Furniture and panel shops still feed edge banders and through-feed drills by hand. Two people lift each board off a pallet, and the line waits for them. They need a panel loader: a machine on straight, powered axes that takes the top board from a stack and lays it on the infeed conveyor.

We are a specialist maker selling about 150 a year through dealers. A dealer's fitter sets up the loader with a fork truck and hand tools, and finds spares locally. Our shop cuts, folds, welds, machines, paints and assembles. Outside firms supply castings, forgings, mouldings, extrusions, gears, heat treatment, controls and pneumatics.

The conveyor stands beside the stack. Its rollers are 950 mm high, and the floor under it is free up to 650 mm. Boards lie with their long side along it. Fork trucks bring pallets from the far side, so nothing may stand on the floor there or under the stack. Raw chipboard leaks air, and the top board often clings to the next. A raised board must not fall if air or power fails. The hall is dusty, 5 to 40 °C, with two shifts. The site fences the working area. The emergency stop follows ISO 13850.

| Need | Target or limit |
|---|---|
| Boards | 2,000 x 600 to 2,440 x 1,220 mm, up to 50 kg |
| Rate | 6 boards a minute |
| Stack centre to conveyor centre | 1,300 mm |
| Top of stack | 200 to 1,000 mm above the floor |
| Hall height | 4,000 mm |
| Floor contact | within 2,000 x 900 mm |
| Mass | 1,100 kg at most |
| Supply | 400 V three-phase, 4.5 kW on average; air at 6 bar, G1/2 |
| Production cost | 16,000 euros |

# The design

**What the board and the lane ask**

The board needs two straight moves, across and up. At six a minute a cycle may take 10 s. A severe load is a 50 kg board at the outer end of the travel, with the gripper near the floor when the crossing axis stops hard. I estimate 163 kg for ram, gripper and board, and 270 kg with the carriage.

**One column, so the pallet lane stays open**

A portal on two legs would be stiffer, but its outer leg would stand where the fork truck drives. I choose a single column with a cantilever beam. The base is 1,700 x 780 mm and reaches under the conveyor. With the ram at its outer limit, the widest board's edge clears the base by about 200 mm.

A hard stop at 7.5 m/s² puts 270 x 7.5 = 2.0 kN on the beam, 2.1 m up, or 4.2 kN m. I don't leave that to weight alone: four M16 anchors hold the base, each beside an M20 levelling screw.

**A beam that must not twist**

The ram hangs 255 mm in front of the beam's centre, so 2,650 N gives 0.68 kN m of torsion. An open section of the same 8 mm plate would twist about 0.1 rad over the 2,165 mm reach. A closed box of 350 x 200 mm twists about 0.00014 rad.

The beam's own sag is F L³ / 3 E I = 2,650 x 2,165³ / (3 x 210,000 x 143 x 10⁶) = 0.3 mm. The 410 mm column's bending adds about 0.55 mm at the end. The beam's bending stress from this load at the gusset's end is only 5 MPa, so stiffness decides.

The frame holds about 380 kg of 8 mm S235 plate. In 12 mm it would gain 190 kg and take the machine from 960 to 1,150 kg, over the limit.

**Crossing to the conveyor**

Two size 25 rails, 300 mm apart, carry the plate on four blocks. Belts would do, but a helical rack needs no tensioning by the fitter. The pinion travels 200 mm a turn. At 3,000 rpm and 7:1 that gives 1.43 m/s.

Moving 270 kg, or 320 kg with the rotor's inertia, at 3 m/s² takes 960 N. The 4.77 N m motor gives 4.77 x 7 x 0.88 / 0.0318 = 920 N rated and three times that at peak. An in-line reducer and motor would stand about 330 mm out from the carriage plate. A right-angle worm reducer lets the motor stand upright behind a guard 142 mm deep.

In a hard stop with the ram down, 163 x 7.5 = 1.2 kN acts at most 1.8 m below the middle of the ram's blocks. These are 400 mm apart, so the lower pair takes about 3 kN a block, against a rating of 26.5 kN.

**Lifting without a counterweight**

A telescopic ram would save height but needs a second set of rails. The hall allows 4,000 mm, so a one-piece ram will do. It is a 240 x 60 mm extrusion in 6063, 2,000 mm long. Its rails sit on the narrow sides, where they are furthest apart.

Holding 163 kg takes 163 x 9.81 x 0.0318 / 10 = 5.1 N m at the motor behind a 10:1 planetary reducer. The motor is rated at 7.96 N m, so I leave out a counterweight. The spring brake holds 16 N m, three times the need.

**Peeling one board off the stack**

A rigid gripper would lift the top board flat and bring the next one with it. I use two vacuum bars 1,660 mm apart, each on its own 80 mm lift. One bar rises first and lets air in between the boards. The tilt is 80 in 1,660, or 6 mm across a 130 mm bar, which the 15 mm foam has to take up.

Servo lifts would add two more motors and drives. The cost aim settles on air cylinders, bore 50. Each pulls 1,057 N at 6 bar, against about 380 N for the bar and half the board.

Going down, full pressure would be harmful. If only a bar's tip lands, 6 bar plus the bar's weight puts (1,178 + 132) x 0.545 / 2 = 357 N m on each guide block, which is good for 200. At 2 bar it is 143 N m, so lowering has its own regulators.

**Holding on to the board**

Each bar has 78 cells of 20 mm. At 0.5 bar below atmosphere they hold 78 x 314 x 0.05 = 1,220 N, five times half a board's weight. A 600 mm board covers only 42 of them in full, which leaves 660 N, or 2.7 times. A hard stop then pulls sideways with 25 x 7.5 = 188 N, so the foam needs a friction of 188 / (660 - 245) = 0.45. If the board slips in the test, the stopping ramp must be gentler and the dogs longer. A strip of ball check valves shuts the cells that a 600 mm board leaves open.

If power fails, the brake holds the ram, pilot check valves hold raised bars, and the vacuum valves keep their position. If air fails, the machine sets the board down, in an estimated 1.5 s. A 2 l receiver and non-return flaps should hold it for about 2.7 s.

**Stopping before the rubber**

At each end of both axes a stepped dog trips that axis's two switches. The first, 170 mm before the buffer, starts a ramp to 0.3 m/s. The second, 25 mm before it, is the final limit. The crossing buffer then meets at most 0.5 x 320 x 0.3² = 14 J.

**Making 150 a year**

At this volume and cost I avoid casting patterns and press tools. The front and back of the frame are each one laser-cut C of plate, so column, gussets and beam need no bolted joint. The welded frame is stress-relieved, then both rail pads are milled in one clamping. Only the upper rail gets a shoulder; the lower one is set parallel by running the carriage along it. That saves a second precise edge.

Ram and vacuum bars are extrusions, since slots and chambers come with the section. Carriage plate and ram brackets are milled from 25 mm 6061 to keep moving mass down. Covers and cabinet are folded sheet. Rails, racks, reducers, servos, valves and controls are bought in common sizes that a dealer can replace.

**Cables, building and service**

Cables run from the cabinet up the column and through the beam, then leave by its back into a chain in a tray. A second chain loops over to the ram's top, and lines for the gripper run down inside the ram. The two plug sizes on each motor can't be swapped.

In the shop the frame is bolted to the base. Then come rails, carriage, ram, drives, chains, gripper, covers and cabinet. On site the base is levelled and anchored from above, with the column on. The model's base and frame have no fork pockets or slinging points yet; they must be laid out about the centre of mass, so that a fork truck can set the loader down. A battery lubricator feeds the rail blocks of both main axes and both racks. Valve strip and foam peel off for cleaning.

**Check against the brief**

- Boards: size met by calculation. The bars span 1,790 mm, inside the 2,000 mm board. Peeling, grip on raw chipboard and hold in a hard stop are to be tested.
- Rate: to be tested. By calculation the lowest board takes 8.3 s: 2.8 s for crossing both ways, 3.5 s for the ram's strokes and 2.0 s allowed for lifts and gripping.
- Centre distance: met, 1,450 mm between the final limits.
- Stack: met. The foam reaches from 163 to 1,153 mm, and a 25 mm board passes 1,128 mm above the floor.
- Conveyor: met. The lower gusset reaches 565 mm, under the free 650.
- Hall height: met, about 3,475 mm with the ram fully up.
- Floor contact and open lane: met, 1,700 x 780 mm.
- Mass: met on an estimate of 960 kg.
- Supply: the motors' 4.0 kW and 0.24 kW for controls stay under 4.5 kW before losses. The average is to be measured; peaks go higher. Air enters at G1/2.
- Failure of air or power: not met; each failure alone is still to be tested. If both fail together, as when a power cut also stops the shop's compressor, the board can't be set down and is held only for seconds. Before release the drives and the 24 V supply need an energy buffer that sets a full board down in that time, starting as soon as the mains fail and not when the air runs low, since the buffer would be empty by then; to be tested with mains and air both shut off. Its energy, its wiring and its place in the cabinet have still to be worked out; the model doesn't have it yet.
- Emergency stop: laid out with two channels and two contactors; to be tested to ISO 13850. The yellow ground that the red button should have isn't in the model yet.
- Cost: not costed. Parts and shop hours have to be priced against the 16,000 euros before release. Cut plate, air lifts, the single shoulder and bought units serve it.
- Dust, 5 to 40 °C and two shifts: to be tested. Rails and racks are open, with wipers only on the blocks; if the test shows wear from dust, rails and racks need covers. The guides' life and the cabinet's heat at 40 °C remain to be calculated.
- Tight spot: the ram's stop passes the pinion's shield with 5 mm. A bend that is 1° out, as is usual, moves the shield's lower end by 3.7 mm; with a gap of 3.5 mm the two would touch. On the shield's other side the pinion keeps 2.3 mm, of which the same error takes 1.2 mm.

design.py (build123d, millimetres) builds the pieces and their assembly, and ends with product, the parts list, where each made piece names the folder of its shop programs. Its other words: bodies: what moves as one, the first standing still; joins: how the copies of a body hold; joints: a tree, each at 0 in the pose drawn; stops: copies that meet at the end of a range; couples: gears, screws, belts and cables; cables: drawn only; order: each copy with the way it comes from, and how far; show: about six seconds of the product at work; yearly: how many are made in a year; spec: the ratings, loads, sizes and flows of such a product; drives: what moves each axis; tools: tool points with their payload. Part 1 of 5:

FILE: design.py
"""Single-column cantilever panel loader: a welded C-frame, a carriage on X, a ram on Z and two vacuum bars on air lifts.

x runs along the beam from the column's outer face, y from the beam's front face to the rear, z up from the floor.
"""

import math
from functools import cache

from build123d import *


PX, NX, PY, NY, PZ, NZ = (1, 0, 0), (-1, 0, 0), (0, 1, 0), (0, -1, 0), (0, 0, 1), (0, 0, -1)
LOW, HIGH = (Align.CENTER, Align.CENTER, Align.MIN), (Align.CENTER, Align.CENTER, Align.MAX)


def grid(us, vs):
    return [(u, v) for u in us for v in vs]


def four(du, dv, u=0, v=0):
    return grid((u - du / 2, u + du / 2), (v - dv / 2, v + dv / 2))


def row(first, pitch, count):
    return [first + pitch * k for k in range(count)]


def centred(pitch, count):
    return row(-pitch * (count - 1) / 2, pitch, count)


# ---- Threads and screws; all that ride on carriage, ram and bars are set with medium thread locker
G18, G14, G12 = 9.73, 13.16, 20.96  # G1/8, G1/4 and G1/2 ports, ISO 228
PITCH = {4: 0.7, 5: 0.8, 6: 1, 8: 1.25, 10: 1.5, 12: 1.75, 16: 2, 20: 2.5, G18: 0.907, G14: 1.337, G12: 1.814}
CLEAR = {4: 4.5, 5: 5.5, 6: 6.6, 8: 9, 10: 11, 16: 17.5}  # ISO 273
COUNTERBORE = {5: (10, 5.5), 6: (11, 6.5), 8: (14, 8.5), 10: (17, 11), 16: (26, 17)}  # diameter, depth
CAP_HEAD = {4: (7, 3), 5: (8.5, 4), 6: (10, 5), 8: (13, 6), 10: (16, 8), 16: (24, 14)}  # ISO 4762: diameter, key
BUTTON_HEAD = {4: (7.6, 2.2, 2.5), 5: (9.5, 2.75, 3), 6: (10.5, 3.3, 4)}  # ISO 7380: diameter, height, key
SUNK_HEAD = 2.24  # ISO 10642: head over thread diameter
NUT = {6: (10, 3), 8: (13, 4), 12: (17, 4), 20: (30, 10)}  # thin nuts: across flats, height
WASHER = (8.4, 16, 1.6)  # ISO 7089 M8
EARTH_WASHER, EARTH_LUG = (6.4, 11, 0.7), 1  # DIN 6797 A under each earth lead's lug; teeth and lugs aren't drawn
CLINCH_HOLE, CLINCH_NUT = {4: 5.4, 5: 6.4, 6: 8.7}, {4: (7.9, 2), 5: (8.7, 2), 6: (11, 4)}  # self-clinching nuts: hole; diameter and height
GROMMET_LIP, GROMMET_WALL = 3, 1.5
DOWEL_ROOM = 2  # under a dowel in a blind hole

# ---- Base: a mitred frame of tube on four feet
BASE_L, BASE_W, BASE_X, BASE_Y = 1700, 780, -885, 125  # size and centre
TUBE_W, TUBE_H, TUBE_WALL, TUBE_R = 150, 250, 6, 9
FOOT_T, FOOT_EDGE, FOOT_TONGUE = 10, 170, (110, 280, 220)  # the tongue inside the frame, from where to where along and across it
# A block on each foot is welded into the corner of the tubes. Its M20 screw levels the base, and the M16 anchor beside it then clamps
# block, screw and packing to the floor. Both stand 35 clear of the column's foot plate, so that drill and socket reach them from above
LEVEL_BLOCK, LEVEL_PITCH, LEVEL_HOLE, ANCHOR_HOLE, LEVEL_L = (120, 60, 25), 60, 22, 18, 60
LEVEL_AT = (TUBE_W + LEVEL_BLOCK[0] / 2, TUBE_W + LEVEL_BLOCK[1] / 2)
LEVEL_SCREW, ANCHOR = grid(centred(LEVEL_PITCH, 2), (0,))
BASE_TOP = FOOT_T + TUBE_H
# The seat pads are welded on in a jig and then faced in one setting, and so are their seats under the foot plate
SEAT_L, SEAT_W, SEAT_T, SEAT_STOCK = 120, 300, 22, 25
SEAT_RECESS, SEAT_RECESS_L = 2, 132
SEAT_XS = (-865, BASE_X + (BASE_L - TUBE_W) / 2)
SEAT_PITCH, SEAT_ROWS = 40, 252
SEAT_SCREWS = grid((-SEAT_PITCH, SEAT_PITCH), (-SEAT_ROWS / 2,)) + grid(centred(SEAT_PITCH, 3), (SEAT_ROWS / 2,))
SEAT_DOWEL, SEAT_DOWEL_D, SEAT_DOWEL_L, SEAT_DOWEL_IN = (0, -SEAT_ROWS / 2), 12, 30, 14
SEAT_SLOT = 18  # the outer dowel stands in a slot, so their pitch may stray

# ---- Column and beam: one box of plate
PLATE = 8
DEPTH = 200  # of column and beam
INSIDE = DEPTH - 2 * PLATE
SOLE_L, SOLE_T = 930, 25  # the column's foot plate
SOLE_DRAINS, DRAIN_D = grid((-700, -280), (0,)), 8.5  # they drain the hollow frame after washing, and hold the plate on the mill
COLUMN_Z = BASE_TOP + SEAT_T - SEAT_RECESS + SOLE_T
COLUMN_W, BEAM_L, BEAM_H, BEAM_TOP = 410, 2900, 350, 2270
BEAM_LOW, BEAM_Z = BEAM_TOP - BEAM_H, BEAM_TOP - BEAM_H / 2
KNEE, TOE_L, TOE_TOP, HEEL_TOP = 570, 500, 360, 565  # upper and lower gusset
THROAT = [(-COLUMN_W - KNEE, BEAM_LOW), (-COLUMN_W, BEAM_LOW - KNEE), (-COLUMN_W, HEEL_TOP), (-COLUMN_W - TOE_L, TOE_TOP), (-COLUMN_W - TOE_L, COLUMN_Z)]
THROAT_R = 10
BEAM_RIBS, COLUMN_RIBS, RIB_RIM = (-2350, -1550, -980, -410), (600, 960, 1310), 30
BEAM_WINDOW, DUCT_X, DUCT_Y, DUCT, DUCT_T = 132, -1065, 108, (1530, 96, 30), 2  # the cables lie in a duct on the ribs
DROP_X, DROP_WINDOW = -200, (140, 120)  # where the cables turn down into the column
HAND_HOLE, HATCH, HATCH_SCREWS = (220, 180), (270, 230), four(246, 206)  # in the back, to draw them round that corner
ENTRY_Z, ENTRY_WINDOW = 1080, (120, 50)  # from the column into the cabinet
EXIT_X, EXIT_WINDOW = -1915, (130, 50)  # from the beam into the X chain
AIR_X, AIR_Z = -120, 1240  # the service unit, its inlet clear of the cabinet
AIR_HOLE = (-250, AIR_Z, 36)  # for its hose
AIR_SCREWS = grid((AIR_X - 40, AIR_X + 40), (AIR_Z + 40,))
# The braking resistor gives its heat, about 250 W, to the column's back and the open air; its leads leave at the cool lower end
RESISTOR, RESISTOR_AT, RESISTOR_SCREWS, RESISTOR_HOLE = (110, 300, 75), (-230, 785), four(70, 318), (-120, 660)
RESISTOR_LEADS, RESISTOR_OUT = ((87, 8, 4), (58, 4, -8)), 45  # power and cut-out: y in the column, diameter, height in their grommet; their way outside

# ---- Profile rails and ball carriages of sizes 25 and 20, ISO 12090-1
RAIL25 = dict(w=23, h=22, waist=16.6, hole=7, head=11, sink=9, top=36, gap=5.5, wide=70, body=47, flange=14, long=84, steel=58, holes=four(45, 57), thread=8, deep=14)
RAIL20 = dict(w=20, h=17.5, waist=14.6, hole=6, head=9.5, sink=8.5, top=30, gap=4.6, wide=44, body=44, flange=8, long=77.5, steel=50.5, holes=four(36, 32), thread=5, deep=6)
RAIL_PITCH = 60
X_RAIL_L, X_RAIL_X, X_GAUGE = 2250, -1653, 300
X_RAIL_HOLES = centred(RAIL_PITCH, 38)
# Both pads are milled in one clamping of the welded frame. Only the upper rail has a shoulder; the lower one is set parallel by running the carriage along
PAD_L, PAD_T, PAD_STOCK = 2275, 12, 15
PAD_RUN_OUT = 11  # holes in the beam behind the pads' threads, for drill and tap
UPPER_PAD, LOWER_PAD = (-63, 17), (-20, 15)  # their edges, from the rail's centre line

# ---- Helical racks and pinions, module 2
MODULE, TEETH, FELT_TEETH, PRESSURE = 2, 30, 18, 20
TOOTH_PITCH = 200 / TEETH  # a pinion travels 200 a turn
HELIX = math.acos(math.pi * MODULE / TOOTH_PITCH)
BACKLASH = 0.1
RACK, RACK_LINE, RACK_HOLE, RACK_SINK, RACK_SCREW_PITCH = 24, 22, 8, 7, 125  # square section; pitch line and screws from its back
PINION_R, FELT_R = (n * TOOTH_PITCH / 2 / math.pi for n in (TEETH, FELT_TEETH))
X_RACK_L, X_RACK_END, X_RACK_DROP = 2000, -543, 45  # its back lies so far under the upper rail's centre
Z_RACK_L, RACK_SEAT_T, RACK_SEAT_W, RACK_SHOULDER = 1250, 17, 23, (5, 3)

# ---- Drives
SHAFT, SHAFT_COLLAR, KEY = 32, 40, (22, 10, 8, 5)  # key DIN 6885 B: length, width, height, depth in the shaft
PILOT, PILOT_L, LEAD_IN, FLANGE_SCREWS = 110, 6, 0.8, four(92, 92)  # reducer output, 130 bolt circle
SERVO, SERVO_SCREWS, SERVO_FLANGE = 130, four(102.5, 102.5), 12  # 130 frame, 145 bolt circle
SERVO_SHAFT, SERVO_SHAFT_L, SERVO_CAP, SERVO_CAP_D = 22, 45, 35, 110
X_SERVO_L, Z_SERVO_L, PLUG_BOX = 160, 230, (35, 60, 76)
PLUG_THREADS, PLUG_PITCH = (17, 23), 42  # the encoder takes an M17 plug, the power an M23
HUB_SCREW = (15.5, 4.5, -20)  # clamps the motor's shaft; from the motor's flange
WORM_OFFSET, WORM_W, WORM_RISE, X_RATIO = 50, 122, 110, 7
PLANET_L, PLANET_D, Z_RATIO = 125, 115, 10
MESH_T, MESH_SLOT, MESH_HOLE = 10, 15, 82
X_MESH, X_MESH_SCREWS = (254, 130), four(230, 90)
Z_MESH, Z_MESH_SCREWS = (130, 200), four(90, 168)
JACK, JACK_SCREWS, JACK_H, JACK_GAP, JACK_L = (50, 20, 15), [(-16, 0), (16, 0)], 6.5, 3, 35
RETAINER_D, RETAINER_T, RETAINER_EDGE = 42, 7, 1
FELT_W, FELT_AXLE_L, FELT_BORE, FELT_AWAY = 20, 37, 12, 110
PINION_GUARD, PINION_GUARD_AT, PINION_GUARD_SCREWS = (184, 72, 44, 47), (48, 45), grid((-45, 0), (35,))  # width, legs, depth, foot
X_TORQUE, Z_TORQUE, X_EFFICIENCY, Z_EFFICIENCY, SERVO_RPM, OVERLOAD = 4.77, 7.96, 0.88, 0.95, 3000, 3

# ---- Carriage; its x counts from the ram's centre
RAM_X, RAM_Y = -2240, -155
X_RANGE, Z_RANGE, LIFT = (-335, 1165), (-970, 70), 80  # from buffer to buffer
RAM_W, RAM_D, RAM_L, RAM_Z = 240, 60, 2000, 1383
CARRIAGE_T, CARRIAGE_H, CARRIAGE_RIGHT = 25, 380, 479
CARRIAGE_BACK = -PAD_T - RAIL25["top"]
CARRIAGE_FRONT, CARRIAGE_TOP = CARRIAGE_BACK - CARRIAGE_T, BEAM_Z + CARRIAGE_H / 2
BRACKET_T, BRACKET_D, BRACKET_H, BRACKET_Z = 25, 145, 490, 1940
SHIM = (64, 76, 1)  # under each Z block; one from 0.8 to 1.2 is picked to suit the ram's width
BRACKET_IN = RAM_W / 2 + RAIL25["top"] + SHIM[2]
BRACKET_MID, CARRIAGE_LEFT = BRACKET_IN + BRACKET_T / 2, -BRACKET_IN - BRACKET_T
BRACKET_SCREWS, BRACKET_DOWELS, BRACKET_FRONT_SCREWS, DOWEL_D, DOWEL_L = (-195, -65, 65, 195), (-130, 130), (-120, 120), 8, 30
DOWEL_DEEP, BRACKET_SLOT = DOWEL_L / 2 + 1, 10  # a bracket's second dowel stands in a slot, H8 wide, that points at the first, so their pitch may stray
Z_BLOCKS = (-200, 200)  # at the lower stop 90 of rail and 60 of rack are left, more than the buffer is high
X_BLOCKS = grid((CARRIAGE_LEFT + 55, CARRIAGE_RIGHT - 55), (-X_GAUGE / 2, X_GAUGE / 2))
TONGUE, TONGUE_R = (-160, 75, 2420), 12  # carries the Z drive: left, right, top
X_PINION_X, Z_PINION_Z = 340, 2350
SHIELD_T, SHIELD_X, SHIELD_Y, SHIELD_L, SHIELD_SCREWS = 3, (-80, -18), (-121, -81), 210, (-68, -32)  # round the Z pinion; 5 from the ram's stops, so its bend may be 1 degree out
GREASE_X, GREASE_D, BRACKET_GREASE = 125, 26, 27
LUG, LUG_Z, LUG_SCREWS, Z_BUFFER, Z_BUFFER_Y = (90, 50, 45), 2090, [(-30, 0), (30, 0)], 40, -98
BUFFER_STUD = 23
# Each stop of the ram is pinned into the solid rib behind its slot; the two screws only hold it down. The pin is shut in between two blind holes
Z_STOP, Z_STOP_SCREWS, Z_PIN_D, Z_PIN_L, Z_PIN_IN = (20, 70, 35), [(0, -22), (0, 22)], 12, 50, 32  # narrow, to pass the pinion's shield
Z_STOP_REACH = LUG[1] / 2 + Z_BUFFER + Z_STOP[1] / 2
Z_STOPS = (LUG_Z + Z_STOP_REACH - Z_RANGE[0], LUG_Z - Z_STOP_REACH - Z_RANGE[1])
EYE_THREAD = (260, 2005)  # for a lifting eye; a screw shuts it
X_STOP, X_STOP_Z, X_STOP_GUSSET = (102, 90, 85), 2078, 6  # length, width, height
X_STOP_SCREWS, SPARE_STOP_X = four(46, 42, 64), -1442
X_BUFFER_D, X_BUFFER_L, X_BUFFER_H = 45, 42, 58
X_STOPS = ((RAM_X + CARRIAGE_LEFT + X_RANGE[0] - X_BUFFER_L, -1), (RAM_X + CARRIAGE_RIGHT + X_RANGE[1] + X_BUFFER_L, 1))
# Two inductive switches M12 x 1 on each axis read a stepped dog at each end. From the long step on, the drive holds the speed under a ramp that
# ends at 0.3 m/s; the short step is the final limit. Braking 320 kg (with the rotor) so from 1.43 m/s takes 130 on X, and the stop from 0.3 m/s 10 more;
# Z needs 50 in all. Both steps run on further than a buffer can be squeezed
SWITCH_D, SWITCH_L, SWITCH_GAP, SWITCH_TRACK = 12, 65, 2, 20
DOG_SLOW, DOG_LIMIT, DOG_PAST = 170, 25, 45  # before, before and after the buffer is met
DOG_T, DOG_W, DOG_SPINE, DOG_SLOT, DOG_SCREWS = 5, 58, 9, 20, [(-140, 0), (20, 0)]
Z_SWITCH_Z, X_SWITCH = 1800, (215, 56)
X_DOGS = [(RAM_X + X_SWITCH[0] + x, way) for x, way in zip(X_RANGE, (-1, 1))]

# ---- Covers of the carriage
SKIN = 1.5
HOOD_W, HOOD_FACE, HOOD_Y, HOOD_SLANT, HOOD_LOW, HOOD_H = 420, 340, -425, 130, 1672, 700
HOOD_BACK, HOOD_NOTCH = -90, [(-205, 1835), (-155, 1765)]
HOOD_SCREWS = grid((-270,), (1800, 1825, 2252, 2277))
YOKE_T, YOKE_LOW, YOKE_H, YOKE_LEG = 3, 1780, 515, 65  # ties the brackets and carries the hood
YOKE_Y = CARRIAGE_FRONT - BRACKET_D
YOKE_WINDOWS, YOKE_WINDOW = (1905, 2205), (270, 130)
OILER_Z, OILER_SCREWS, FEED_X, FEED_D = 2055, [(-45, 0), (45, 0)], BRACKET_MID + 22, 11
GUARD_Y, GUARD_LOW, GUARD_TOP, GUARD_TAIL, GUARD_FOOT = -215, 2042, 2290, 1750, 27
GUARD_LEFT = HOOD_W / 2 + 0.5
GUARD_EDGE_SCREWS, GUARD_FOOT_SCREWS = (2125, 2195, 2268), grid((GUARD_LEFT - 17,), (1930, 2020))
VENT, VENT_PITCH = (22, 6), (30, 16)
GUARD_HOLES, GUARD_HOLE_D = [(330, 2206), (340, 2126), (330, 2094)], 11
DIVIDER, DIVIDER_AT, DIVIDER_SCREWS, DIVIDER_WINDOW = (80, 60, 22), (-135, 1810), [(-32, 0), (32, 0)], (46, 36)

# ---- Cable chains and what carries them
CHAIN_H, CHAIN_R, CHAIN_SIDE, CHAIN_RUNG, CHAIN_TONGUE = 35, 100, 5, (9, 3), 30
X_CHAIN_W, X_CHAIN_PITCH, X_CHAIN_Y, X_CHAIN_Z, X_CHAIN_END, X_CHAIN_RUNS = 100, 50, 262, 2037.5, -1755, (350, 600)
Z_CHAIN_W, Z_CHAIN_PITCH, Z_CHAIN_X, Z_CHAIN_END, Z_CHAIN_RUNS = 56, 31, 65, 2578, (744, 62)
TRAY_T, TRAY_L, TRAY_X, TRAY_W, TRAY_BACK, TRAY_LIP = 3, 1050, -1285, 122, 80, 30
TRAY_Z = X_CHAIN_Z - CHAIN_H / 2 - TRAY_T
TRAY_SCREWS = grid(centred(320, 4), (62,))
X_CHAIN_HEAD = X_CHAIN_END + X_CHAIN_RUNS[0] - X_CHAIN_RUNS[1] - CHAIN_TONGUE / 2 - RAM_X
BRIDGE_T, BRIDGE_SCREWS = 10, (100, 160, 220)
BRIDGE = [(88, CARRIAGE_FRONT), (240, CARRIAGE_FRONT), (240, 315), (185, 315), (185, 205), (18, 205), (18, 40), (88, -30)]
BRIDGE_TOP, BRIDGE_SLOT = CARRIAGE_TOP + BRIDGE_T, (130, -35, 50, 20)
SPACER_L = CARRIAGE_TOP - X_CHAIN_Z - 2 * CHAIN_R - CHAIN_H / 2
MAST_T, MAST_W, MAST_LEG, MAST_TOP = 3, 90, 45, 2985
MAST_FOOT, MAST_FOOT_Y, MAST_WINDOW = (94, 106, 8), -18, (2390, 56, 80)
MAST_SCREWS, MAST_Z = four(60, 80, 0, MAST_FOOT_Y), BRIDGE_TOP + MAST_FOOT[2]
HANGER_T, HANGER_OFF, HANGER_DROP, HANGER_X = 3, 7, 160, (-9, 118)  # the chain's bracket on the ram
Z_CHAIN_Y = RAM_Y + RAM_D / 2 + HANGER_OFF + HANGER_T + CHAIN_H / 2
MAST_Y = Z_CHAIN_Y + 2 * CHAIN_R + CHAIN_H / 2
Z_CHAIN_HEAD = Z_CHAIN_END + Z_CHAIN_RUNS[0] - Z_CHAIN_RUNS[1] - CHAIN_TONGUE / 2
JUNCTION, JUNCTION_AT, JUNCTION_SCREWS = (80, 70, 55), (180, 160), [(-48, 0), (48, 0)]
LANES = {"x encoder": (223, 7), "coils": (233, 6), "signal": (244, 9), "z encoder": (256, 7), "x power": (269, 10), "air": (283, 12), "z power": (298, 11)}  # y in the X chain, diameter
LANE_MIRROR, PRESSURE_LEAD = 370, (50, 4)  # in beam and column the lanes lie the other way round; beside them runs the lead of the pressure switch

# ---- Ram, and the slot 8 of all profiles
SLOT, SLOT_LIP, SLOT_W, SLOT_DEEP, SLOT_STRAIGHT, CORE, CORE_THREAD = 8.2, 4.5, 16.5, 13, 8.5, 6.8, 25
RAM_WALL, RAM_SLOTS, RAM_CORES, RAM_SKIM = 4, centred(100, 3), centred(97, 3), 0.5
RAM_BACK, RAM_TOP = RAM_Y + RAM_D / 2, RAM_Z + RAM_L
RAM_WINDOW = (62, 3135, 44, 80)  # for hose and cables: x, z, width, height
Z_RAIL_L, Z_RAIL_Z, Z_RAIL_HOLES = 1770, 2358, centred(RAIL_PITCH, 30)
SLOT_BAR = (15, 6)
PLINTH_L, PLINTH_W, PLINTH_T, RIB_T = 330, 1000, 8, 6  # the ram foot
# Its socket is wider than the ram all round; a slotted shim from 0.2 to 1 is picked to fill the gap at each screw
SOCKET_PLAY, FOOT_SHIM, RAM_LEAD_IN = 0.5, (36, 72), 1
WALL_H, CHEEK_H, CHEEK_L, CHEEK_TOP, RIB_L, RIB_X, RIB_TOE = 68, 80, 340, 56, 115, 57, 8
WALL_SCREWS, CHEEK_SCREWS = grid(RAM_SLOTS, (40,)), grid((0,), (30, 60))
PLINTH_WINDOW = (55, 60, 36)

# ---- Gripper; x and y count from the ram's centre
PROFILE_W, PROFILE_H, SPINE_X, SPINE_L = 40, 80, 142, 1810
SPINE_TOP = RAM_Z - PLINTH_T
SPINE_Z = SPINE_TOP - PROFILE_H / 2
SPINE_SCREWS = grid((-SPINE_X, SPINE_X), centred(300, 4))
BAR_Y, CROSS_Y, CROSS_L = 830, 55, 2 * SPINE_X - PROFILE_W
CROSS_SCREWS = four(2 * CROSS_Y, PROFILE_W)
SADDLE, SADDLE_SCREWS, ROD_HOLE = (110, 150, 8), four(80, 2 * CROSS_Y), 24  # the cylinder's plate
CYLINDER, CYLINDER_L, CYLINDER_SCREWS, CYLINDER_PORT, ROD, ROD_OUT = 65.5, 125, four(46.5, 46.5), 8.2, 16, 8  # ISO 21287, bore 50
CYLINDER_Z = SPINE_TOP + SADDLE[2]
CHEEK_PLATE = (140, 80, 10)  # between spine and guide block
# The lifts go down on 2 bar: with the bar's weight 520 N, or 140 N m on each block of 200 if only the bar's tip lands
POST_T, POST_W, POST_H, POST_GROOVE, POST_GROOVE_W, POST_SCREWS = 30, 80, 212, 3, RAIL20["w"] + 0.1, [(0, -25), (0, 25)]
POST_RAIL_L, POST_RAIL_HOLES = 200, centred(RAIL_PITCH, 4)
POST_RAIL_X = SPINE_X + PROFILE_W / 2 + CHEEK_PLATE[2] + RAIL20["top"]
POST_BLOCK_SCREWS = [(v, u) for u, v in RAIL20["holes"]]
POST_X = POST_RAIL_X - POST_GROOVE + POST_T / 2
APRON_W, APRON_H, APRON_SIDE, APRON_LIP, APRON_FOOT, APRON_OFF, APRON_SCREWS = 500, 122, 70, 20, 35, 78.5, (-90, 0, 90)
BAR_L, BAR_W, BAR_H, BAR_Z, BAR_WALL, BAR_FLOOR, BAR_SLOT = 1090, 130, 50, 1128, 4, 5, 45
BAR_TOP = BAR_Z + BAR_H
BAR_CORES, BAR_THREAD = [(-57, 10), (57, 10), (-24, 42), (24, 42)], 24
CAP_T, GASKET_T, GASKET_SQUEEZE = 20, 1.5, 0.25
STRIP_T, FOAM_T = 5, 15  # valve strip and foam are stuck under the bar from outside, flush with its edges, and peel off for cleaning
FOAM_Z = BAR_Z - STRIP_T - FOAM_T
TUBE_L = BAR_L - 2 * (CAP_T + GASKET_T - GASKET_SQUEEZE)
CELLS, CELL_D, CELL_HOLE = grid(centred(40, 26), centred(36, 3)), 20, 6.5  # suction holes
SHOE, SHOE_SCREWS = (140, 110, 10), four(110, 2 * BAR_SLOT)
EJECTOR, EJECTOR_Z, EJECTOR_PORTS = (66, 22, 8), 24, (-22, 22)
AIR_PORTS, SUPPLY_Z, SUPPLY_D, PORT_THREAD, PORT_DEEP = (0, 42), 27, 6.5, 9, 27  # one feeds the ejector, one blows the board off
EJECTOR_PAD, EJECTOR_SCREWS = (28, 28), four(18, 20, 0, SUPPLY_Z)  # they press the gasket all round the supply port
EXHAUST_D, JOINT_STUD = 8, 9.5
VALVES, VALVES_X, VALVES_SCREWS = (90, 200, 60), -58, grid((-30, 30), (-108, 108))
RECEIVER_D, RECEIVER_L, RECEIVER_AT, RECEIVER_SCREWS = 90, 360, (70, -290), four(60, 390)  # air reserve between the spines
EYE, EYE_AT, EYE_SCREWS = (22, 40, 45), (70, 110), [(0, -26), (0, 26)]  # stack sensor

# ---- Cabinet and screen
SHEET = 2
CABINET_W, CABINET_D, CABINET_H, CABINET_Y, CABINET_Z = 360, 630, 870, 25, 280  # the frame of the doors is 30 wide
CABINET_TOP, CABINET_FRONT, CABINET_REAR = CABINET_Z + CABINET_H, CABINET_Y - CABINET_D / 2, CABINET_Y + CABINET_D / 2
CABINET_MID = CABINET_Z + CABINET_H / 2
CABINET_SCREWS = grid((50, 150), (400, 700, 1000))
JAMB, LINTEL, DOOR_T, DOOR_GAP, DOOR_SEAM, DOOR_WASHER, DOOR_PLAY = 30, 32, 24, 3, 2, 4, 1
DOOR_W, DOOR_H = (CABINET_D - DOOR_SEAM) / 2 - JAMB - DOOR_GAP, CABINET_H - 2 * (LINTEL + DOOR_WASHER) - DOOR_PLAY
PIVOT_Y, PIVOT_X, PIVOT_D, PIVOT_L = CABINET_D / 2 - JAMB - DOOR_GAP - DOOR_T / 2, CABINET_W - DOOR_T / 2, 6, 8
PIVOTS = grid((PIVOT_X,), (-PIVOT_Y, PIVOT_Y))
DOOR_SWING = math.floor(2 * math.degrees(math.atan(1 + 2 * DOOR_GAP / DOOR_T)) * 10) / 10
# The edges of the doors, and a rib inside their pivots, press a foam seal on a frame that is welded in all round
SEAL_W, SEAL_T, SEAL_SQUEEZE, DOOR_RIB = 14, 10, 3, 35  # the rib stands so far from the door's edge
SEAL_X, DOOR_OPENING = CABINET_W - DOOR_T + SEAL_SQUEEZE - SEAL_T, (480, 740)
MULLION, MULLION_STEP, MULLION_HOLES = (40, 784, 8), DOOR_OPENING[1] / 2 - 1, four(28, 760)  # screwed behind that frame; between its ends it stands flush with it
LOCK_Y, LOCK_D, LOCK_TONGUE, LOCK_RAMP = 42, 19, 38, (7, 3)
DOOR_EARTH, FRAME_EARTH, EARTH_WINDOW = (70 - DOOR_W / 2, 0), (100, 1128), 22
CLIP, CLIP_X, CLIP_H = (25, 25, 2), 270, 58  # holds a door's earth lead, so that only its last length swings
BUTTON_D, BUTTON_HOLE = 22, 22.5  # IEC 60947-5-1 panel hole
CONTACT_BLOCK, ISOLATOR_BLOCK = (30, 45), (60, 70)  # width and depth behind the panel
ISOLATOR_AT, ISOLATOR_PLATE, ISOLATOR_SCREWS = (180, 947), (48, 56, 6), four(16, 42)
PLUG_AT, PLUG_D = (91, 335), 50
GLANDS, GLAND_D = grid((45,), (190, 130)), 25  # entries for the mains and for the fence's switches
FAN, FAN_HOLE, FAN_SCREWS, FAN_ZS, FAN_X = 150, 125, four(138, 138), (420, 1020), 200
PANEL, PANEL_Z, STANDOFF, STANDOFF_D = (470, 690), 675, 12, 8.7  # the mounting panel and all on it
PANEL_X, PANEL_SCREWS, EARTH_AT = STANDOFF + SHEET, four(440, 660), (-250, 305)
DIN_L, DIN_W, DIN_H, DIN_ROWS, DIN_X, DIN_SCREWS = 400, 35, 7.5, (-35, -245), 25, (-185, 0, 185)  # top-hat rail, IEC 60715
DIN_UNITS = {  # width, height, depth; row and place along it
    "Main breaker": ((54, 85, 70), 0, (-150,)),
    "Contactor": ((45, 80, 90), 0, (-90, -40)),
    "Safety relay": ((45, 100, 115), 0, (7,)),
    "Brake relay": ((16, 80, 70), 0, (42,)),
    "PLC": ((125, 100, 75), 0, (120,)),
    "Control breaker": ((36, 85, 70), 1, (-150,)),
    "Power supply": ((63, 125, 113), 1, (-70,)),
    "Terminals": ((140, 60, 48), 1, (90,)),
}
PANEL_UNITS = {  # width, height, depth; places on the panel
    "Servo drive": ((90, 190, 185), ((-155, 195), (-45, 195))),
    "Mains filter": ((50, 170, 85), ((185, 195),)),
}
EAR = 9  # from a unit's case to its screw
SCREEN_BOX, SCREEN_X, RISER = (410, 265, 70), 155, (200, 50, 12)
SCREEN_Z = CABINET_TOP + RISER[2] + SCREEN_BOX[1] / 2
RISER_X, RISER_Y, RISER_SCREWS, RISER_WINDOW = 180, CABINET_FRONT + 38, [(-80, 0), (80, 0)], (70, 26)
ROOF_PLATE = (310, 100, 6)  # under the roof, it carries the screen
FASCIA, FASCIA_WINDOW, FASCIA_SCREWS = (384, 243), (344, 204), grid(centred(180, 3), (-111, 111))
TOUCH, TOUCH_X, TOUCH_CUT, TOUCH_SCREWS = (280, 198, 6), -27, (252, 180), four(266, 160)
TOUCH_GLASS = (268, 168)
BUTTONS = grid((143,), (76, 25, -26, -77))  # selector, two push buttons and, lowest, the emergency stop


# ==== Features that many pieces share
def at(x, y, z, up=PZ, along=None):
    """A place whose z points up and whose x points along."""
    return Location(Plane((x, y, z), x_dir=along or (PY if up[0] else PX), z_dir=up))


def on(places, points=((0, 0),), z=0, under=False):
    """Places at these points of each of the places, at height z, pointing up or, if under, down."""
    return [p * Pos(u, v, z) * Rot(180 * under, 0, 0) for p in places for u, v in points]


def face(points, z, under=False):
    return on([Location()], points, z, under)


def through(places, d, depth):
    with Locations(*places):
        Cylinder(d / 2, depth, align=HIGH, mode=Mode.SUBTRACT)


def tapped(places, d, depth, core=None):
    """Blind threads, drilled three pitches deeper."""
    through(places, d, depth)
    through(places, core or round(d - PITCH[d] + 0.01, 1), depth + 3 * PITCH[d])


def counterbored(places, d, depth):
    through(places, CLEAR[d], depth)
    through(places, *COUNTERBORE[d])


def countersunk(places, d, depth):
    through(places, CLEAR[d], depth)
    with Locations(*places):
        Cone(CLEAR[d] / 2, SUNK_HEAD * d / 2, (SUNK_HEAD * d - CLEAR[d]) / 2, align=HIGH, mode=Mode.SUBTRACT)


def window(place, width, height, radius, depth):
    with BuildSketch(mode=Mode.PRIVATE) as opening:
        RectangleRounded(width, height, radius)
    extrude(place * opening.sketch, amount=-depth, mode=Mode.SUBTRACT)


def brick(x0, x1, y0, y1, z0, z1, mode=Mode.ADD):
    with Locations((min(x0, x1), min(y0, y1), min(z0, z1))):
        Box(abs(x1 - x0), abs(y1 - y0), abs(z1 - z0), align=Align.MIN, mode=mode)


def disc(d, z0, z1, x=0, y=0, mode=Mode.ADD):
    with Locations((x, y, min(z0, z1))):
        Cylinder(d / 2, abs(z1 - z0), align=LOW, mode=mode)


def slab(width, height, z0, z1, radius=0, x=0, y=0):
    with BuildSketch(mode=Mode.PRIVATE) as outline:
        RectangleRounded(width, height, radius) if radius else Rectangle(width, height)
    extrude(Pos(x, y, z0) * outline.sketch, amount=z1 - z0)


def hexagon(flats, z0, z1, mode=Mode.ADD):
    with BuildSketch(mode=Mode.PRIVATE) as outline:
        RegularPolygon(flats / 2, 6, major_radius=False)
    extrude(Pos(0, 0, z0) * outline.sketch, amount=z1 - z0, mode=mode)


def folded(path, t, r=None):
    """The section of a folded sheet: path is one of its faces, the metal lies to the left, r is the inside radius."""
    r, near = r or t, [Vector(*p) for p in path]
    ways = [(b - a).normalized() for a, b in zip(near, near[1:])]
    lefts = [Vector(-w.Y, w.X) for w in ways]
    far = [p + (a + b) * t / (1 + a.dot(b)) for p, a, b in zip(near, lefts[:1] + lefts, lefts + lefts[-1:])]
    with BuildSketch(mode=Mode.PRIVATE) as section:
        Polygon(*near, *far[::-1], align=None)
        for a, b, p, q in zip(ways, ways[1:], near[1:], far[1:]):
            outside, inside = (p, q) if a.cross(b).Z > 0 else (q, p)
            fillet(section.vertices().sort_by_distance(inside)[0], r)
            fillet(section.vertices().sort_by_distance(outside)[0], r + t)
    return section.sketch


def pan(width, height, t, left, right, low, high):
    """A sheet on z = 0 with four flanges of these depths; its corners close to 0.3, with a relief at the root."""
    w, h, bend, reach = width / 2, height / 2, 2 * t, t + 0.3
    extrude(Plane.XZ * folded([(-w, left), (-w, 0), (w, 0), (w, right)], t), amount=h - bend, both=True)
    extrude(Plane.YZ * folded([(-h, low), (-h, 0), (h, 0), (h, high)], t), amount=w - bend, both=True)
    for side, depth in ((-1, left), (1, right)):
        brick(side * w, side * (w - t), reach - h, h - reach, bend + t, depth)
    for side, depth in ((-1, low), (1, high)):
        brick(reach - w, w - reach, side * h, side * (h - t), bend + t, depth)


def t_slot(bevel=True):
    """Slot 8, its mouth at the origin, open toward +y."""
    floor = SLOT_W / 2 - (SLOT_DEEP - SLOT_STRAIGHT) * bevel
    half = [(SLOT / 2, 1), (SLOT / 2, -SLOT_LIP), (SLOT_W / 2, -SLOT_LIP), *[(SLOT_W / 2, -SLOT_STRAIGHT)] * bevel, (floor, -SLOT_DEEP)]
    Polygon(*half[::-1], *[(-x, y) for x, y in half], align=None, mode=Mode.SUBTRACT)


def rack_holes(length):
    return row(RACK_SCREW_PITCH / 2, RACK_SCREW_PITCH, length // RACK_SCREW_PITCH)


def chain_holes(width):
    return (12 - width / 2, width / 2 - 12) if width < 60 else (20 - width / 2, width / 2 - 20)


def ears(size):
    return [(0, -size[1] / 2 - EAR), (0, size[1] / 2 + EAR)]


# ==== Places that several pieces depend on
CARRIAGE = at(RAM_X, CARRIAGE_BACK, BEAM_Z, NY)
X_RACK = at(X_RACK_END, -PAD_T, BEAM_Z + X_GAUGE / 2 - X_RACK_DROP, NY, NX)
Z_RACK = at(RAM_X + RAM_SLOTS[0] - RACK_HOLE, RAM_BACK + RACK_SEAT_T, RAM_TOP - Z_RACK_L, PY, PZ)
X_MESH_AT, Z_MESH_AT = X_RACK_END - RAM_X - X_PINION_X, Z_PINION_Z - RAM_TOP + Z_RACK_L  # along the racks
X_DRIVE, Z_DRIVE = X_RACK * Pos(X_MESH_AT, RACK_LINE + PINION_R), Z_RACK * Pos(Z_MESH_AT, RACK_LINE + PINION_R)
X_FACE, Z_FACE = -CARRIAGE_FRONT - PAD_T, CARRIAGE_BACK - RAM_BACK - RACK_SEAT_T  # from a rack's seat to its mesh plate
X_JACK, Z_JACK = (drive * Pos(0, size[1] / 2 + JACK_GAP + JACK[1] / 2, z) for drive, size, z in ((X_DRIVE, X_MESH, X_FACE), (Z_DRIVE, Z_MESH, Z_FACE)))
X_FELT_SEAT, Z_FELT_SEAT = X_FACE - CARRIAGE_T, Z_FACE - CARRIAGE_T
PINION_GUARD_PLACE = X_DRIVE * at(*PINION_GUARD_AT, X_FELT_SEAT, NZ, NX)
X_FELT, Z_FELT = X_RACK * Pos(X_MESH_AT + FELT_AWAY, RACK_LINE + FELT_R), Z_RACK * Pos(Z_MESH_AT - FELT_AWAY, RACK_LINE + FELT_R)
Z_SWITCHES = grid((RAM_SLOTS[2] - SWITCH_TRACK, RAM_SLOTS[2] + SWITCH_TRACK), (Z_SWITCH_Z - BEAM_Z,))
X_SWITCHES = grid(X_SWITCH[:1], (X_SWITCH[1] - SWITCH_TRACK, X_SWITCH[1] + SWITCH_TRACK))
X_BLOCK_SCREWS = [(x + u, z + v) for x, z in X_BLOCKS for u, v in RAIL25["holes"]]
Z_BLOCK_SCREWS = [(z + u, CARRIAGE_FRONT - RAM_Y + v) for z in Z_BLOCKS for u, v in RAIL25["holes"]]
BRACKET_BOLTS, BRACKET_PINS = (grid((-BRACKET_MID, BRACKET_MID), [BRACKET_Z - BEAM_Z + z for z in zs]) for zs in (BRACKET_SCREWS, BRACKET_DOWELS))
BRACKET_HOLE_AT, BRACKET_SLOT_AT = (at(z, 0, BRACKET_T / 2, NY) for z in BRACKET_DOWELS)
LUG_BOLTS = [(u, LUG_Z - BEAM_Z) for u, _ in LUG_SCREWS]
YOKE_SCREWS = grid((-BRACKET_MID, BRACKET_MID), [BRACKET_Z + z for z in BRACKET_FRONT_SCREWS])
SOLE_SCREWS = [(x + u, v) for x in SEAT_XS for u, v in SEAT_SCREWS]
SOLE_DOWELS = [(x + SEAT_DOWEL[0], SEAT_DOWEL[1]) for x in SEAT_XS]
PAD_RAIL_SCREWS = grid(X_RAIL_HOLES, (0,))
PAD_RACK_SCREWS = [(X_RACK_END - X_RAIL_X - s, -X_RACK_DROP - RACK_HOLE) for s in rack_holes(X_RACK_L)]


def on_carriage(places):
    """Where these places lie on the carriage plate."""
    return [tuple((CARRIAGE.inverse() * p).position)[:2] for p in places]


# ==== Base
def base_tube(length, mitred):
    with BuildPart() as tube:
        with BuildSketch(Plane.YZ):
            RectangleRounded(TUBE_W, TUBE_H, TUBE_R)
            RectangleRounded(TUBE_W - 2 * TUBE_WALL, TUBE_H - 2 * TUBE_WALL, TUBE_R - TUBE_WALL, mode=Mode.SUBTRACT)
        extrude(amount=length / 2, both=True)
        for side in (-1, 1) if mitred else ():
            split(bisect_by=Plane((side * (length - TUBE_W) / 2, 0, 0), z_dir=(-side, -1, 0)))
    return tube.part


@cache
def make_base_side():
    return base_tube(BASE_L, True)


@cache
def make_base_end():
    return base_tube(BASE_W, True)


@cache
def make_base_cross():
    return base_tube(BASE_W - 2 * TUBE_W, False)


@cache
def make_foot():
    """Its x runs along the base's side; at two corners it lies the other way up."""
    root, along, across = FOOT_TONGUE
    with BuildPart() as foot:
        with BuildSketch() as outline:
            Polygon((0, 0), (FOOT_EDGE, 0), (FOOT_EDGE, root), (along, root), (along, across), (root, across), (root, FOOT_EDGE), (0, FOOT_EDGE), align=None)
            fillet(outline.vertices(), 5)
        extrude(amount=FOOT_T)
        through(on([Pos(*LEVEL_AT)], [LEVEL_SCREW], FOOT_T), LEVEL_HOLE, FOOT_T)
        through(on([Pos(*LEVEL_AT)], [ANCHOR], FOOT_T), ANCHOR_HOLE, FOOT_T)
    return foot.part


@cache
def make_levelling_block():
    t = LEVEL_BLOCK[2]
    with BuildPart() as block:
        Box(*LEVEL_BLOCK, align=LOW)
        through(face([LEVEL_SCREW], t), 20, t)
        through(face([ANCHOR], t), ANCHOR_HOLE, t)
    return block.part


@cache
def make_seat_pad():
    with BuildPart() as pad:
        slab(SEAT_L, SEAT_W, 0, SEAT_T, 5)
        through(face(SEAT_SCREWS, SEAT_T), 16, SEAT_T)
        through(face([SEAT_DOWEL], SEAT_T), SEAT_DOWEL_D, SEAT_DOWEL_IN + DOWEL_ROOM)
    return pad.part


# ==== Column and beam
@cache
def make_foot_plate():
    with BuildPart() as plate:
        slab(SOLE_L, SEAT_W, 0, SOLE_T, 5, x=-SOLE_L / 2)
        counterbored(face(SOLE_SCREWS, SOLE_T), 16, SOLE_T)
        with Locations(*grid(SEAT_XS, (0,))):
            Box(SEAT_RECESS_L, SEAT_W, SEAT_RECESS, align=LOW, mode=Mode.SUBTRACT)
        with BuildSketch(), Locations(SOLE_DOWELS[0]):
            SlotOverall(SEAT_SLOT, SEAT_DOWEL_D)
        extrude(amount=SOLE_T, mode=Mode.SUBTRACT)
        through(face(SOLE_DOWELS[1:], SOLE_T), SEAT_DOWEL_D, SOLE_T)
        through(face(SOLE_DRAINS, SOLE_T), DRAIN_D, SOLE_T)
    return plate.part


def frame_outline():
    with BuildSketch() as outline:
        Polygon((0, COLUMN_Z), (0, BEAM_TOP), (-BEAM_L, BEAM_TOP), (-BEAM_L, BEAM_LOW), *THROAT, align=None)
    return outline.sketch


@cache
def make_frame_front():
    with BuildPart() as plate:
        extrude(frame_outline(), amount=PLATE)
        through(face([(x + way * u, X_STOP_Z + v) for x, way in (*X_STOPS, (SPARE_STOP_X, 1)) for u, v in X_STOP_SCREWS], PLATE), 8, PLATE)
        upper, lower = ([Pos(X_RAIL_X, BEAM_Z + side * X_GAUGE / 2)] for side in (1, -1))
        through(on(upper, PAD_RAIL_SCREWS + PAD_RACK_SCREWS, PLATE) + on(lower, PAD_RAIL_SCREWS, PLATE), PAD_RUN_OUT, PLATE)
    return plate.part


@cache
def make_frame_back():
    with BuildPart() as plate:
        extrude(frame_outline(), amount=PLATE)
        through(face([(TRAY_X + u, TRAY_Z + v) for u, v in TRAY_SCREWS] + AIR_SCREWS, PLATE), 6, PLATE)
        through(on([Pos(*RESISTOR_AT)], RESISTOR_SCREWS, PLATE), 6, PLATE)
        through(face([AIR_HOLE[:2], RESISTOR_HOLE], PLATE), AIR_HOLE[2], PLATE)
        window(Pos(EXIT_X, X_CHAIN_Z, PLATE), *EXIT_WINDOW, 20, PLATE)
        window(Pos(DROP_X, BEAM_Z, PLATE), *HAND_HOLE, 20, PLATE)
        through(on([Pos(DROP_X, BEAM_Z)], HATCH_SCREWS, PLATE), 6, PLATE)
    return plate.part


@cache
def make_hatch():
    with BuildPart() as hatch:
        slab(*HATCH, 0, SHEET, 10)
        through(face(HATCH_SCREWS, SHEET), CLEAR[6], SHEET)
    return hatch.part


@cache
def make_outer_wall():
    with BuildPart() as wall:
        brick(PLATE, DEPTH - PLATE, COLUMN_Z, BEAM_TOP - PLATE, 0, PLATE)
        through(face(CABINET_SCREWS, PLATE), 8, PLATE)
        through(face([FRAME_EARTH], PLATE), 6, PLATE)
        window(Pos(DEPTH / 2, ENTRY_Z, PLATE), *ENTRY_WINDOW, 20, PLATE)
    return wall.part


@cache
def make_inner_wall():
    slip = PLATE * math.sin(math.pi / 4)  # its upper end stands off the beam by a weld groove
    with BuildPart() as wall:
        extrude(folded([(THROAT[0][0] + slip, THROAT[0][1] - slip), *THROAT[1:]], PLATE, THROAT_R), amount=INSIDE)
    return wall.part


@cache
def make_beam_top():
    with BuildPart() as strip:
        slab(BEAM_L, INSIDE, 0, PLATE, x=-BEAM_L / 2)
        through(face([(x + way * u, X_SWITCH[1] - DEPTH / 2) for x, way in X_DOGS for u, _ in DOG_SCREWS], PLATE), 6, PLATE)
    return strip.part


@cache
def make_beam_bottom():
    with BuildPart() as strip:
        brick(-BEAM_L, -PLATE, -INSIDE / 2, INSIDE / 2, 0, PLATE)
        window(Pos(DROP_X, 0, PLATE), *DROP_WINDOW, 20, PLATE)
    return strip.part


def diaphragm(length, opening=0):
    with BuildPart() as rib:
        slab(length, INSIDE, 0, PLATE)
        if opening:
            window(Pos(0, 0, PLATE), opening, INSIDE - 2 * RIB_RIM, 10, PLATE)
    return rib.part


@cache
def make_beam_end():
    return diaphragm(BEAM_H - 2 * PLATE)


@cache
def make_beam_rib():
    return diaphragm(BEAM_H - 2 * PLATE, BEAM_WINDOW)


@cache
def make_column_rib():
    return diaphragm(COLUMN_W - 2 * PLATE, COLUMN_W - 2 * PLATE - 4 * RIB_RIM)


@cache
def make_cable_duct():
    length, width, height = DUCT
    with BuildPart() as duct:
        extrude(Plane.YZ * folded([(-width / 2, height), (-width / 2, 0), (width / 2, 0), (width / 2, height)], DUCT_T), amount=length / 2, both=True)
    return duct.part


@cache
def make_upper_pad():
    """The rail's seat lies along y = 0; a rib stays between it and the rack's seat, as the shoulder of both."""
    with BuildPart() as pad:
        brick(-PAD_L / 2, PAD_L / 2, *UPPER_PAD, 0, PAD_T)
        brick(-PAD_L / 2, PAD_L / 2, -X_RACK_DROP, -RAIL25["w"] / 2, PAD_T, PAD_STOCK)
        through(face(PAD_RAIL_SCREWS + PAD_RACK_SCREWS, PAD_T), 6, PAD_T)
    return pad.part


@cache
def make_lower_pad():
    with BuildPart() as pad:
        brick(-PAD_L / 2, PAD_L / 2, *LOWER_PAD, 0, PAD_T)
        through(face(PAD_RAIL_SCREWS, PAD_T), 6, PAD_T)
    return pad.part


@cache
def make_stop_angle():
    length, width, height = X_STOP
    with BuildPart() as angle:
        extrude(Plane.XZ * folded([(0, height), (0, 0), (length, 0)], PLATE, THROAT_R), amount=width / 2, both=True)
        through(face(X_STOP_SCREWS, PLATE), CLEAR[8], PLATE)
        through([at(0, 0, X_BUFFER_H, NX)], 8, PLATE)
    return angle.part


@cache
def make_stop_gusset():
    long, high, clip = X_STOP[0] - PLATE - 8, X_STOP[2] - PLATE - 4, THROAT_R + 2
    with BuildPart() as gusset:
        with BuildSketch():
            Polygon((clip, 0), (long, 0), (long, RIB_TOE), (RIB_TOE, high), (0, high), (0, clip), align=None)
        extrude(amount=X_STOP_GUSSET)
    return gusset.part

@cache
def make_chain_tray():
    with BuildPart() as tray:
        extrude(Plane.YZ * folded([(0, TRAY_BACK), (0, 0), (TRAY_W, 0), (TRAY_W, TRAY_LIP)], TRAY_T), amount=TRAY_L / 2, both=True)
        through([at(u, TRAY_T, v, PY) for u, v in TRAY_SCREWS], CLEAR[6], TRAY_T)
        through(face([(X_CHAIN_END - CHAIN_TONGUE / 2 - TRAY_X, X_CHAIN_Y - DEPTH + v) for v in chain_holes(X_CHAIN_W)], TRAY_T), CLINCH_HOLE[6], TRAY_T)
    return tray.part


@cache
def make_dog():
    """The switches travel toward +x, and stand over x = 0 when the buffer is met."""
    w = DOG_W / 2
    with BuildPart() as dog:
        with BuildSketch() as outline:
            Polygon((-DOG_SLOW, -DOG_SPINE), (-DOG_LIMIT, -DOG_SPINE), (-DOG_LIMIT, -w), (DOG_PAST, -w), (DOG_PAST, w), (-DOG_SLOW, w), align=None)
            fillet(outline.vertices(), 2)
            with Locations(*DOG_SCREWS):
                SlotOverall(DOG_SLOT, CLEAR[6], mode=Mode.SUBTRACT)
        extrude(amount=DOG_T)
    return dog.part


# ==== Carriage
@cache
def make_carriage_plate():
    t, h, low = CARRIAGE_T, CARRIAGE_H / 2, BRACKET_Z - BRACKET_H / 2 - BEAM_Z
    left, right, top = TONGUE[0], TONGUE[1], TONGUE[2] - BEAM_Z
    with BuildPart() as plate:
        with BuildSketch() as outline:
            Polygon((CARRIAGE_LEFT, low), (-CARRIAGE_LEFT, low), (-CARRIAGE_LEFT, -h), (CARRIAGE_RIGHT, -h), (CARRIAGE_RIGHT, h),
                    (right, h), (right, top), (left, top), (left, h), (CARRIAGE_LEFT, h), align=None)
            fillet([outline.vertices().sort_by_distance(Vector(*p))[0] for p in ((-CARRIAGE_LEFT, -h), (right, h), (left, h), (right, top), (left, top))], TONGUE_R)
        extrude(amount=t)
        counterbored(face(X_BLOCK_SCREWS, t), 8, t)
        counterbored(face(BRACKET_BOLTS, 0, True), 10, t)
        counterbored(face(LUG_BOLTS, 0, True), 8, t)
        through(face(BRACKET_PINS, t), DOWEL_D, t)
        through(face(on_carriage([X_DRIVE, Z_DRIVE]), t), MESH_HOLE, t)
        through(face(on_carriage(on([X_DRIVE], X_MESH_SCREWS) + on([Z_DRIVE], Z_MESH_SCREWS) + [X_FELT, Z_FELT]), t), 8, t)
        through(face(on_carriage(on([X_JACK, Z_JACK], JACK_SCREWS)), t), 6, t)
        through(face(on_carriage(on([PINION_GUARD_PLACE], PINION_GUARD_SCREWS)), t), CLEAR[5], t)
        through(face(Z_SWITCHES, t), SWITCH_D, t)
        through(face([(EYE_THREAD[0], EYE_THREAD[1] - BEAM_Z)], t), 8, t)
        through(face([(GREASE_X, BRACKET_Z - BEAM_Z)], t), GREASE_D, t)
        tapped(face([(x, z - BEAM_Z) for x, z in GUARD_FOOT_SCREWS], t), 5, 12)
        tapped([at(x, h, t / 2, PY) for x in BRIDGE_SCREWS], 8, 18)
        tapped([at(x, top, t / 2, PY) for x in SHIELD_SCREWS], 5, 12)
        tapped([at(CARRIAGE_RIGHT, z - BEAM_Z, t / 2, PX) for z in GUARD_EDGE_SCREWS], 5, 12)
    return plate.part


@cache
def make_z_bracket():
    """One piece for both sides: x runs along the ram, y away from the carriage plate, z outward."""
    with BuildPart() as bracket:
        brick(-BRACKET_H / 2, BRACKET_H / 2, 0, BRACKET_D, 0, BRACKET_T)
        counterbored(face(Z_BLOCK_SCREWS, BRACKET_T), 8, BRACKET_T)
        through(face([(0, BRACKET_GREASE)], BRACKET_T), GREASE_D, BRACKET_T)
        tapped([at(z, 0, BRACKET_T / 2, NY) for z in BRACKET_SCREWS], 10, 24)
        through([BRACKET_HOLE_AT], DOWEL_D, DOWEL_DEEP)
        through([BRACKET_HOLE_AT], DOWEL_D - 0.2, DOWEL_DEEP + 2)
        with BuildSketch(BRACKET_SLOT_AT):
            SlotOverall(BRACKET_SLOT, DOWEL_D)
        extrude(amount=-DOWEL_DEEP, mode=Mode.SUBTRACT)
        tapped([at(z, BRACKET_D, BRACKET_T / 2, PY) for z in BRACKET_FRONT_SCREWS], 8, 20)
    return bracket.part


@cache
def make_block_shim():
    with BuildPart() as shim:
        slab(*SHIM[:2], 0, SHIM[2], 3)
        through(face(RAIL25["holes"], SHIM[2]), CLEAR[8], SHIM[2])
    return shim.part


@cache
def make_pinion_guard():
    """Round the X pinion and its felt, between carriage plate and beam; it comes within 5 of beam and rack."""
    (width, legs, depth, foot), t, w = PINION_GUARD, SKIN, PINION_GUARD[0] / 2
    line = FELT_R - PINION_R - PINION_GUARD_AT[1]
    with BuildPart() as guard:
        extrude(Plane.YZ * folded([(0, depth), (0, 0), (foot, 0)], t), amount=w - 2 * t, both=True)
        extrude(Pos(0, 0, 3 * t) * folded([(w, t - legs), (w, t), (-w, t), (-w, t - legs)], t), amount=depth - 3 * t)
        brick(-w, t - w, line - 3, line + 3, 0, 11, Mode.SUBTRACT)  # for the felt's grease line
        through(face(PINION_GUARD_SCREWS, t), CLINCH_HOLE[5], t)
    return guard.part


@cache
def make_pinion_shield():
    """It lies on the carriage plate's tongue, z = 0, and shuts the Z pinion and its felt in against the rack."""
    (left, right), (front, back), t = SHIELD_X, SHIELD_Y, SHIELD_T
    with BuildPart() as shield:
        extrude(Plane.XZ.offset(-back) * folded([(left, 0), (right, 0), (right, -SHIELD_L), (left, -SHIELD_L)], t), amount=back - front)
        brick(left, right - 2 * t, back, CARRIAGE_BACK, 0, t)
        through(face(grid(SHIELD_SCREWS, (CARRIAGE_BACK - CARRIAGE_T / 2,)), t), CLEAR[5], t)
    return shield.part


def mesh_plate(size, screws):
    """The reducer's pilot sits in the bore; the slots let the pinion go toward its rack."""
    with BuildPart() as plate:
        with BuildSketch():
            RectangleRounded(*size, 5)
            with Locations(*screws):
                SlotOverall(MESH_SLOT, CLEAR[8], rotation=90, mode=Mode.SUBTRACT)
            Circle(PILOT / 2, mode=Mode.SUBTRACT)
        extrude(amount=MESH_T)
        chamfer([e for e in plate.edges().group_by(Axis.Z)[-1].filter_by(GeomType.CIRCLE) if e.radius > PILOT / 3], LEAD_IN)
        countersunk(face(FLANGE_SCREWS, 0, True), 8, MESH_T)
    return plate.part


@cache
def make_x_mesh_plate():
    return mesh_plate(X_MESH, X_MESH_SCREWS)


@cache
def make_z_mesh_plate():
    return mesh_plate(Z_MESH, Z_MESH_SCREWS)


@cache
def make_jack_block():
    with BuildPart() as block:
        Box(*JACK, align=LOW)
        through(face(JACK_SCREWS, JACK[2]), CLEAR[6], JACK[2])
        through([at(0, JACK[1] / 2, JACK_H, PY)], 6, JACK[1])
    return block.part


@cache
def make_pinion_retainer():
    with BuildPart() as retainer:
        Cylinder(RETAINER_D / 2, RETAINER_T, align=LOW)
        chamfer(retainer.edges().group_by(Axis.Z)[-1], RETAINER_EDGE)
        countersunk(face([(0, 0)], RETAINER_T), 8, RETAINER_T)
    return retainer.part


@cache
def make_buffer_lug():
    with BuildPart() as lug:
        Box(*LUG, align=LOW)
        tapped(face(LUG_SCREWS, 0, True), 8, 20)
        through([at(0, LUG[1] / 2, CARRIAGE_FRONT - Z_BUFFER_Y, PY)], 8, LUG[1])
    return lug.part


@cache
def make_yoke():
    w = HOOD_W / 2 - SKIN
    with BuildPart() as yoke:
        extrude(Pos(0, 0, YOKE_LOW) * folded([(w, -YOKE_LEG), (w, 0), (-w, 0), (-w, -YOKE_LEG)], YOKE_T), amount=YOKE_H)
        through([at(x, 0, z, PY) for x, z in YOKE_SCREWS], CLEAR[8], YOKE_T)
        through([at(x, 0, OILER_Z, PY) for x, _ in OILER_SCREWS], CLINCH_HOLE[6], YOKE_T)
        through([at(side * w, y - YOKE_Y, z, (side, 0, 0)) for side in (-1, 1) for y, z in HOOD_SCREWS], CLINCH_HOLE[5], YOKE_T)
        through([at(FEED_X, 0, DIVIDER_AT[1], PY)], FEED_D, YOKE_T)  # for the grease line
        for z in YOKE_WINDOWS:
            window(at(0, 0, z, PY), *YOKE_WINDOW, 20, YOKE_T)
    return yoke.part


@cache
def make_hood():
    w, f, knee = HOOD_W / 2, HOOD_FACE / 2, HOOD_Y + HOOD_SLANT
    with BuildPart() as hood:
        extrude(Pos(0, 0, HOOD_LOW) * folded([(-w, HOOD_BACK), (-w, knee), (-f, HOOD_Y), (f, HOOD_Y), (w, knee), (w, HOOD_BACK)], SKIN), amount=HOOD_H)
        with BuildSketch(Plane.YZ.offset(w)):  # room for the drive guard
            Polygon(*HOOD_NOTCH, (0, HOOD_NOTCH[1][1]), (0, HOOD_LOW + HOOD_H), (HOOD_NOTCH[0][0], HOOD_LOW + HOOD_H), align=None)
        extrude(amount=-SKIN, mode=Mode.SUBTRACT)
        through([at(side * w, y, z, (side, 0, 0)) for side in (-1, 1) for y, z in HOOD_SCREWS], CLEAR[5], SKIN)
    return hood.part


def vent_slot():
    with BuildPart() as slot:
        with BuildSketch():
            SlotOverall(*VENT)
        extrude(amount=-SKIN)
    return slot.part


@cache
def make_drive_guard():
    left, right, tail_y = GUARD_LEFT, CARRIAGE_RIGHT + SKIN, HOOD_NOTCH[0][0] - 3
    rows = row(GUARD_LOW + 20, VENT_PITCH[1], 14)
    with BuildPart() as guard:
        path = [(left - GUARD_FOOT, CARRIAGE_FRONT - SKIN), (left, CARRIAGE_FRONT - SKIN), (left, GUARD_Y), (right, GUARD_Y), (right, CARRIAGE_BACK)]
        extrude(Pos(0, 0, GUARD_TAIL) * folded(path, SKIN), amount=GUARD_TOP - GUARD_TAIL)
        brick(left - 1, right + 1, GUARD_Y - 1, tail_y, GUARD_TAIL, GUARD_LOW, Mode.SUBTRACT)
        brick(left + SKIN + 1, right + 1, GUARD_Y, 0, GUARD_TAIL, GUARD_LOW, Mode.SUBTRACT)
        with BuildSketch(Plane.YZ.offset(left)):  # the tail tapers over the hood's skirt
            Polygon((tail_y, GUARD_TAIL), (tail_y + 55, GUARD_TAIL), (tail_y, GUARD_TAIL + 80), align=None)
        extrude(amount=SKIN, mode=Mode.SUBTRACT)
        window(at(right, CARRIAGE_BACK, X_STOP_Z, PX), 70, X_BUFFER_D + 5, 5, SKIN)  # room for the buffer
        through([at(right, CARRIAGE_BACK - CARRIAGE_T / 2, z, PX) for z in GUARD_EDGE_SCREWS], CLEAR[5], SKIN)
        through([at(x, CARRIAGE_FRONT, z, PY) for x, z in GUARD_FOOT_SCREWS], CLEAR[5], SKIN)
        divider = at(left + SKIN, *DIVIDER_AT, PX)
        through(on([divider], DIVIDER_SCREWS), CLEAR[5], SKIN)
        window(divider, *DIVIDER_WINDOW, 5, SKIN)
        front = [(x, z) for x, z in grid([(left + right) / 2 + u for u in centred(VENT_PITCH[0], 8)], rows) if all(math.dist((x, z), p) > GUARD_HOLE_D for p in GUARD_HOLES)]
        through(on([at(0, GUARD_Y, 0, NY)], GUARD_HOLES), GUARD_HOLE_D, SKIN)
        vents = (on([at(0, GUARD_Y, 0, NY)], front)
                 + on([at(right, GUARD_Y, 0, PX)], grid(row(24, VENT_PITCH[0], 4), rows))
                 + on([at(left + SKIN, GUARD_Y, 0, PX)], grid(row(27, VENT_PITCH[0], 4), row(GUARD_LOW - 12, -VENT_PITCH[1], 12))))
        with Locations(*vents):
            add(vent_slot(), mode=Mode.SUBTRACT)
    return guard.part
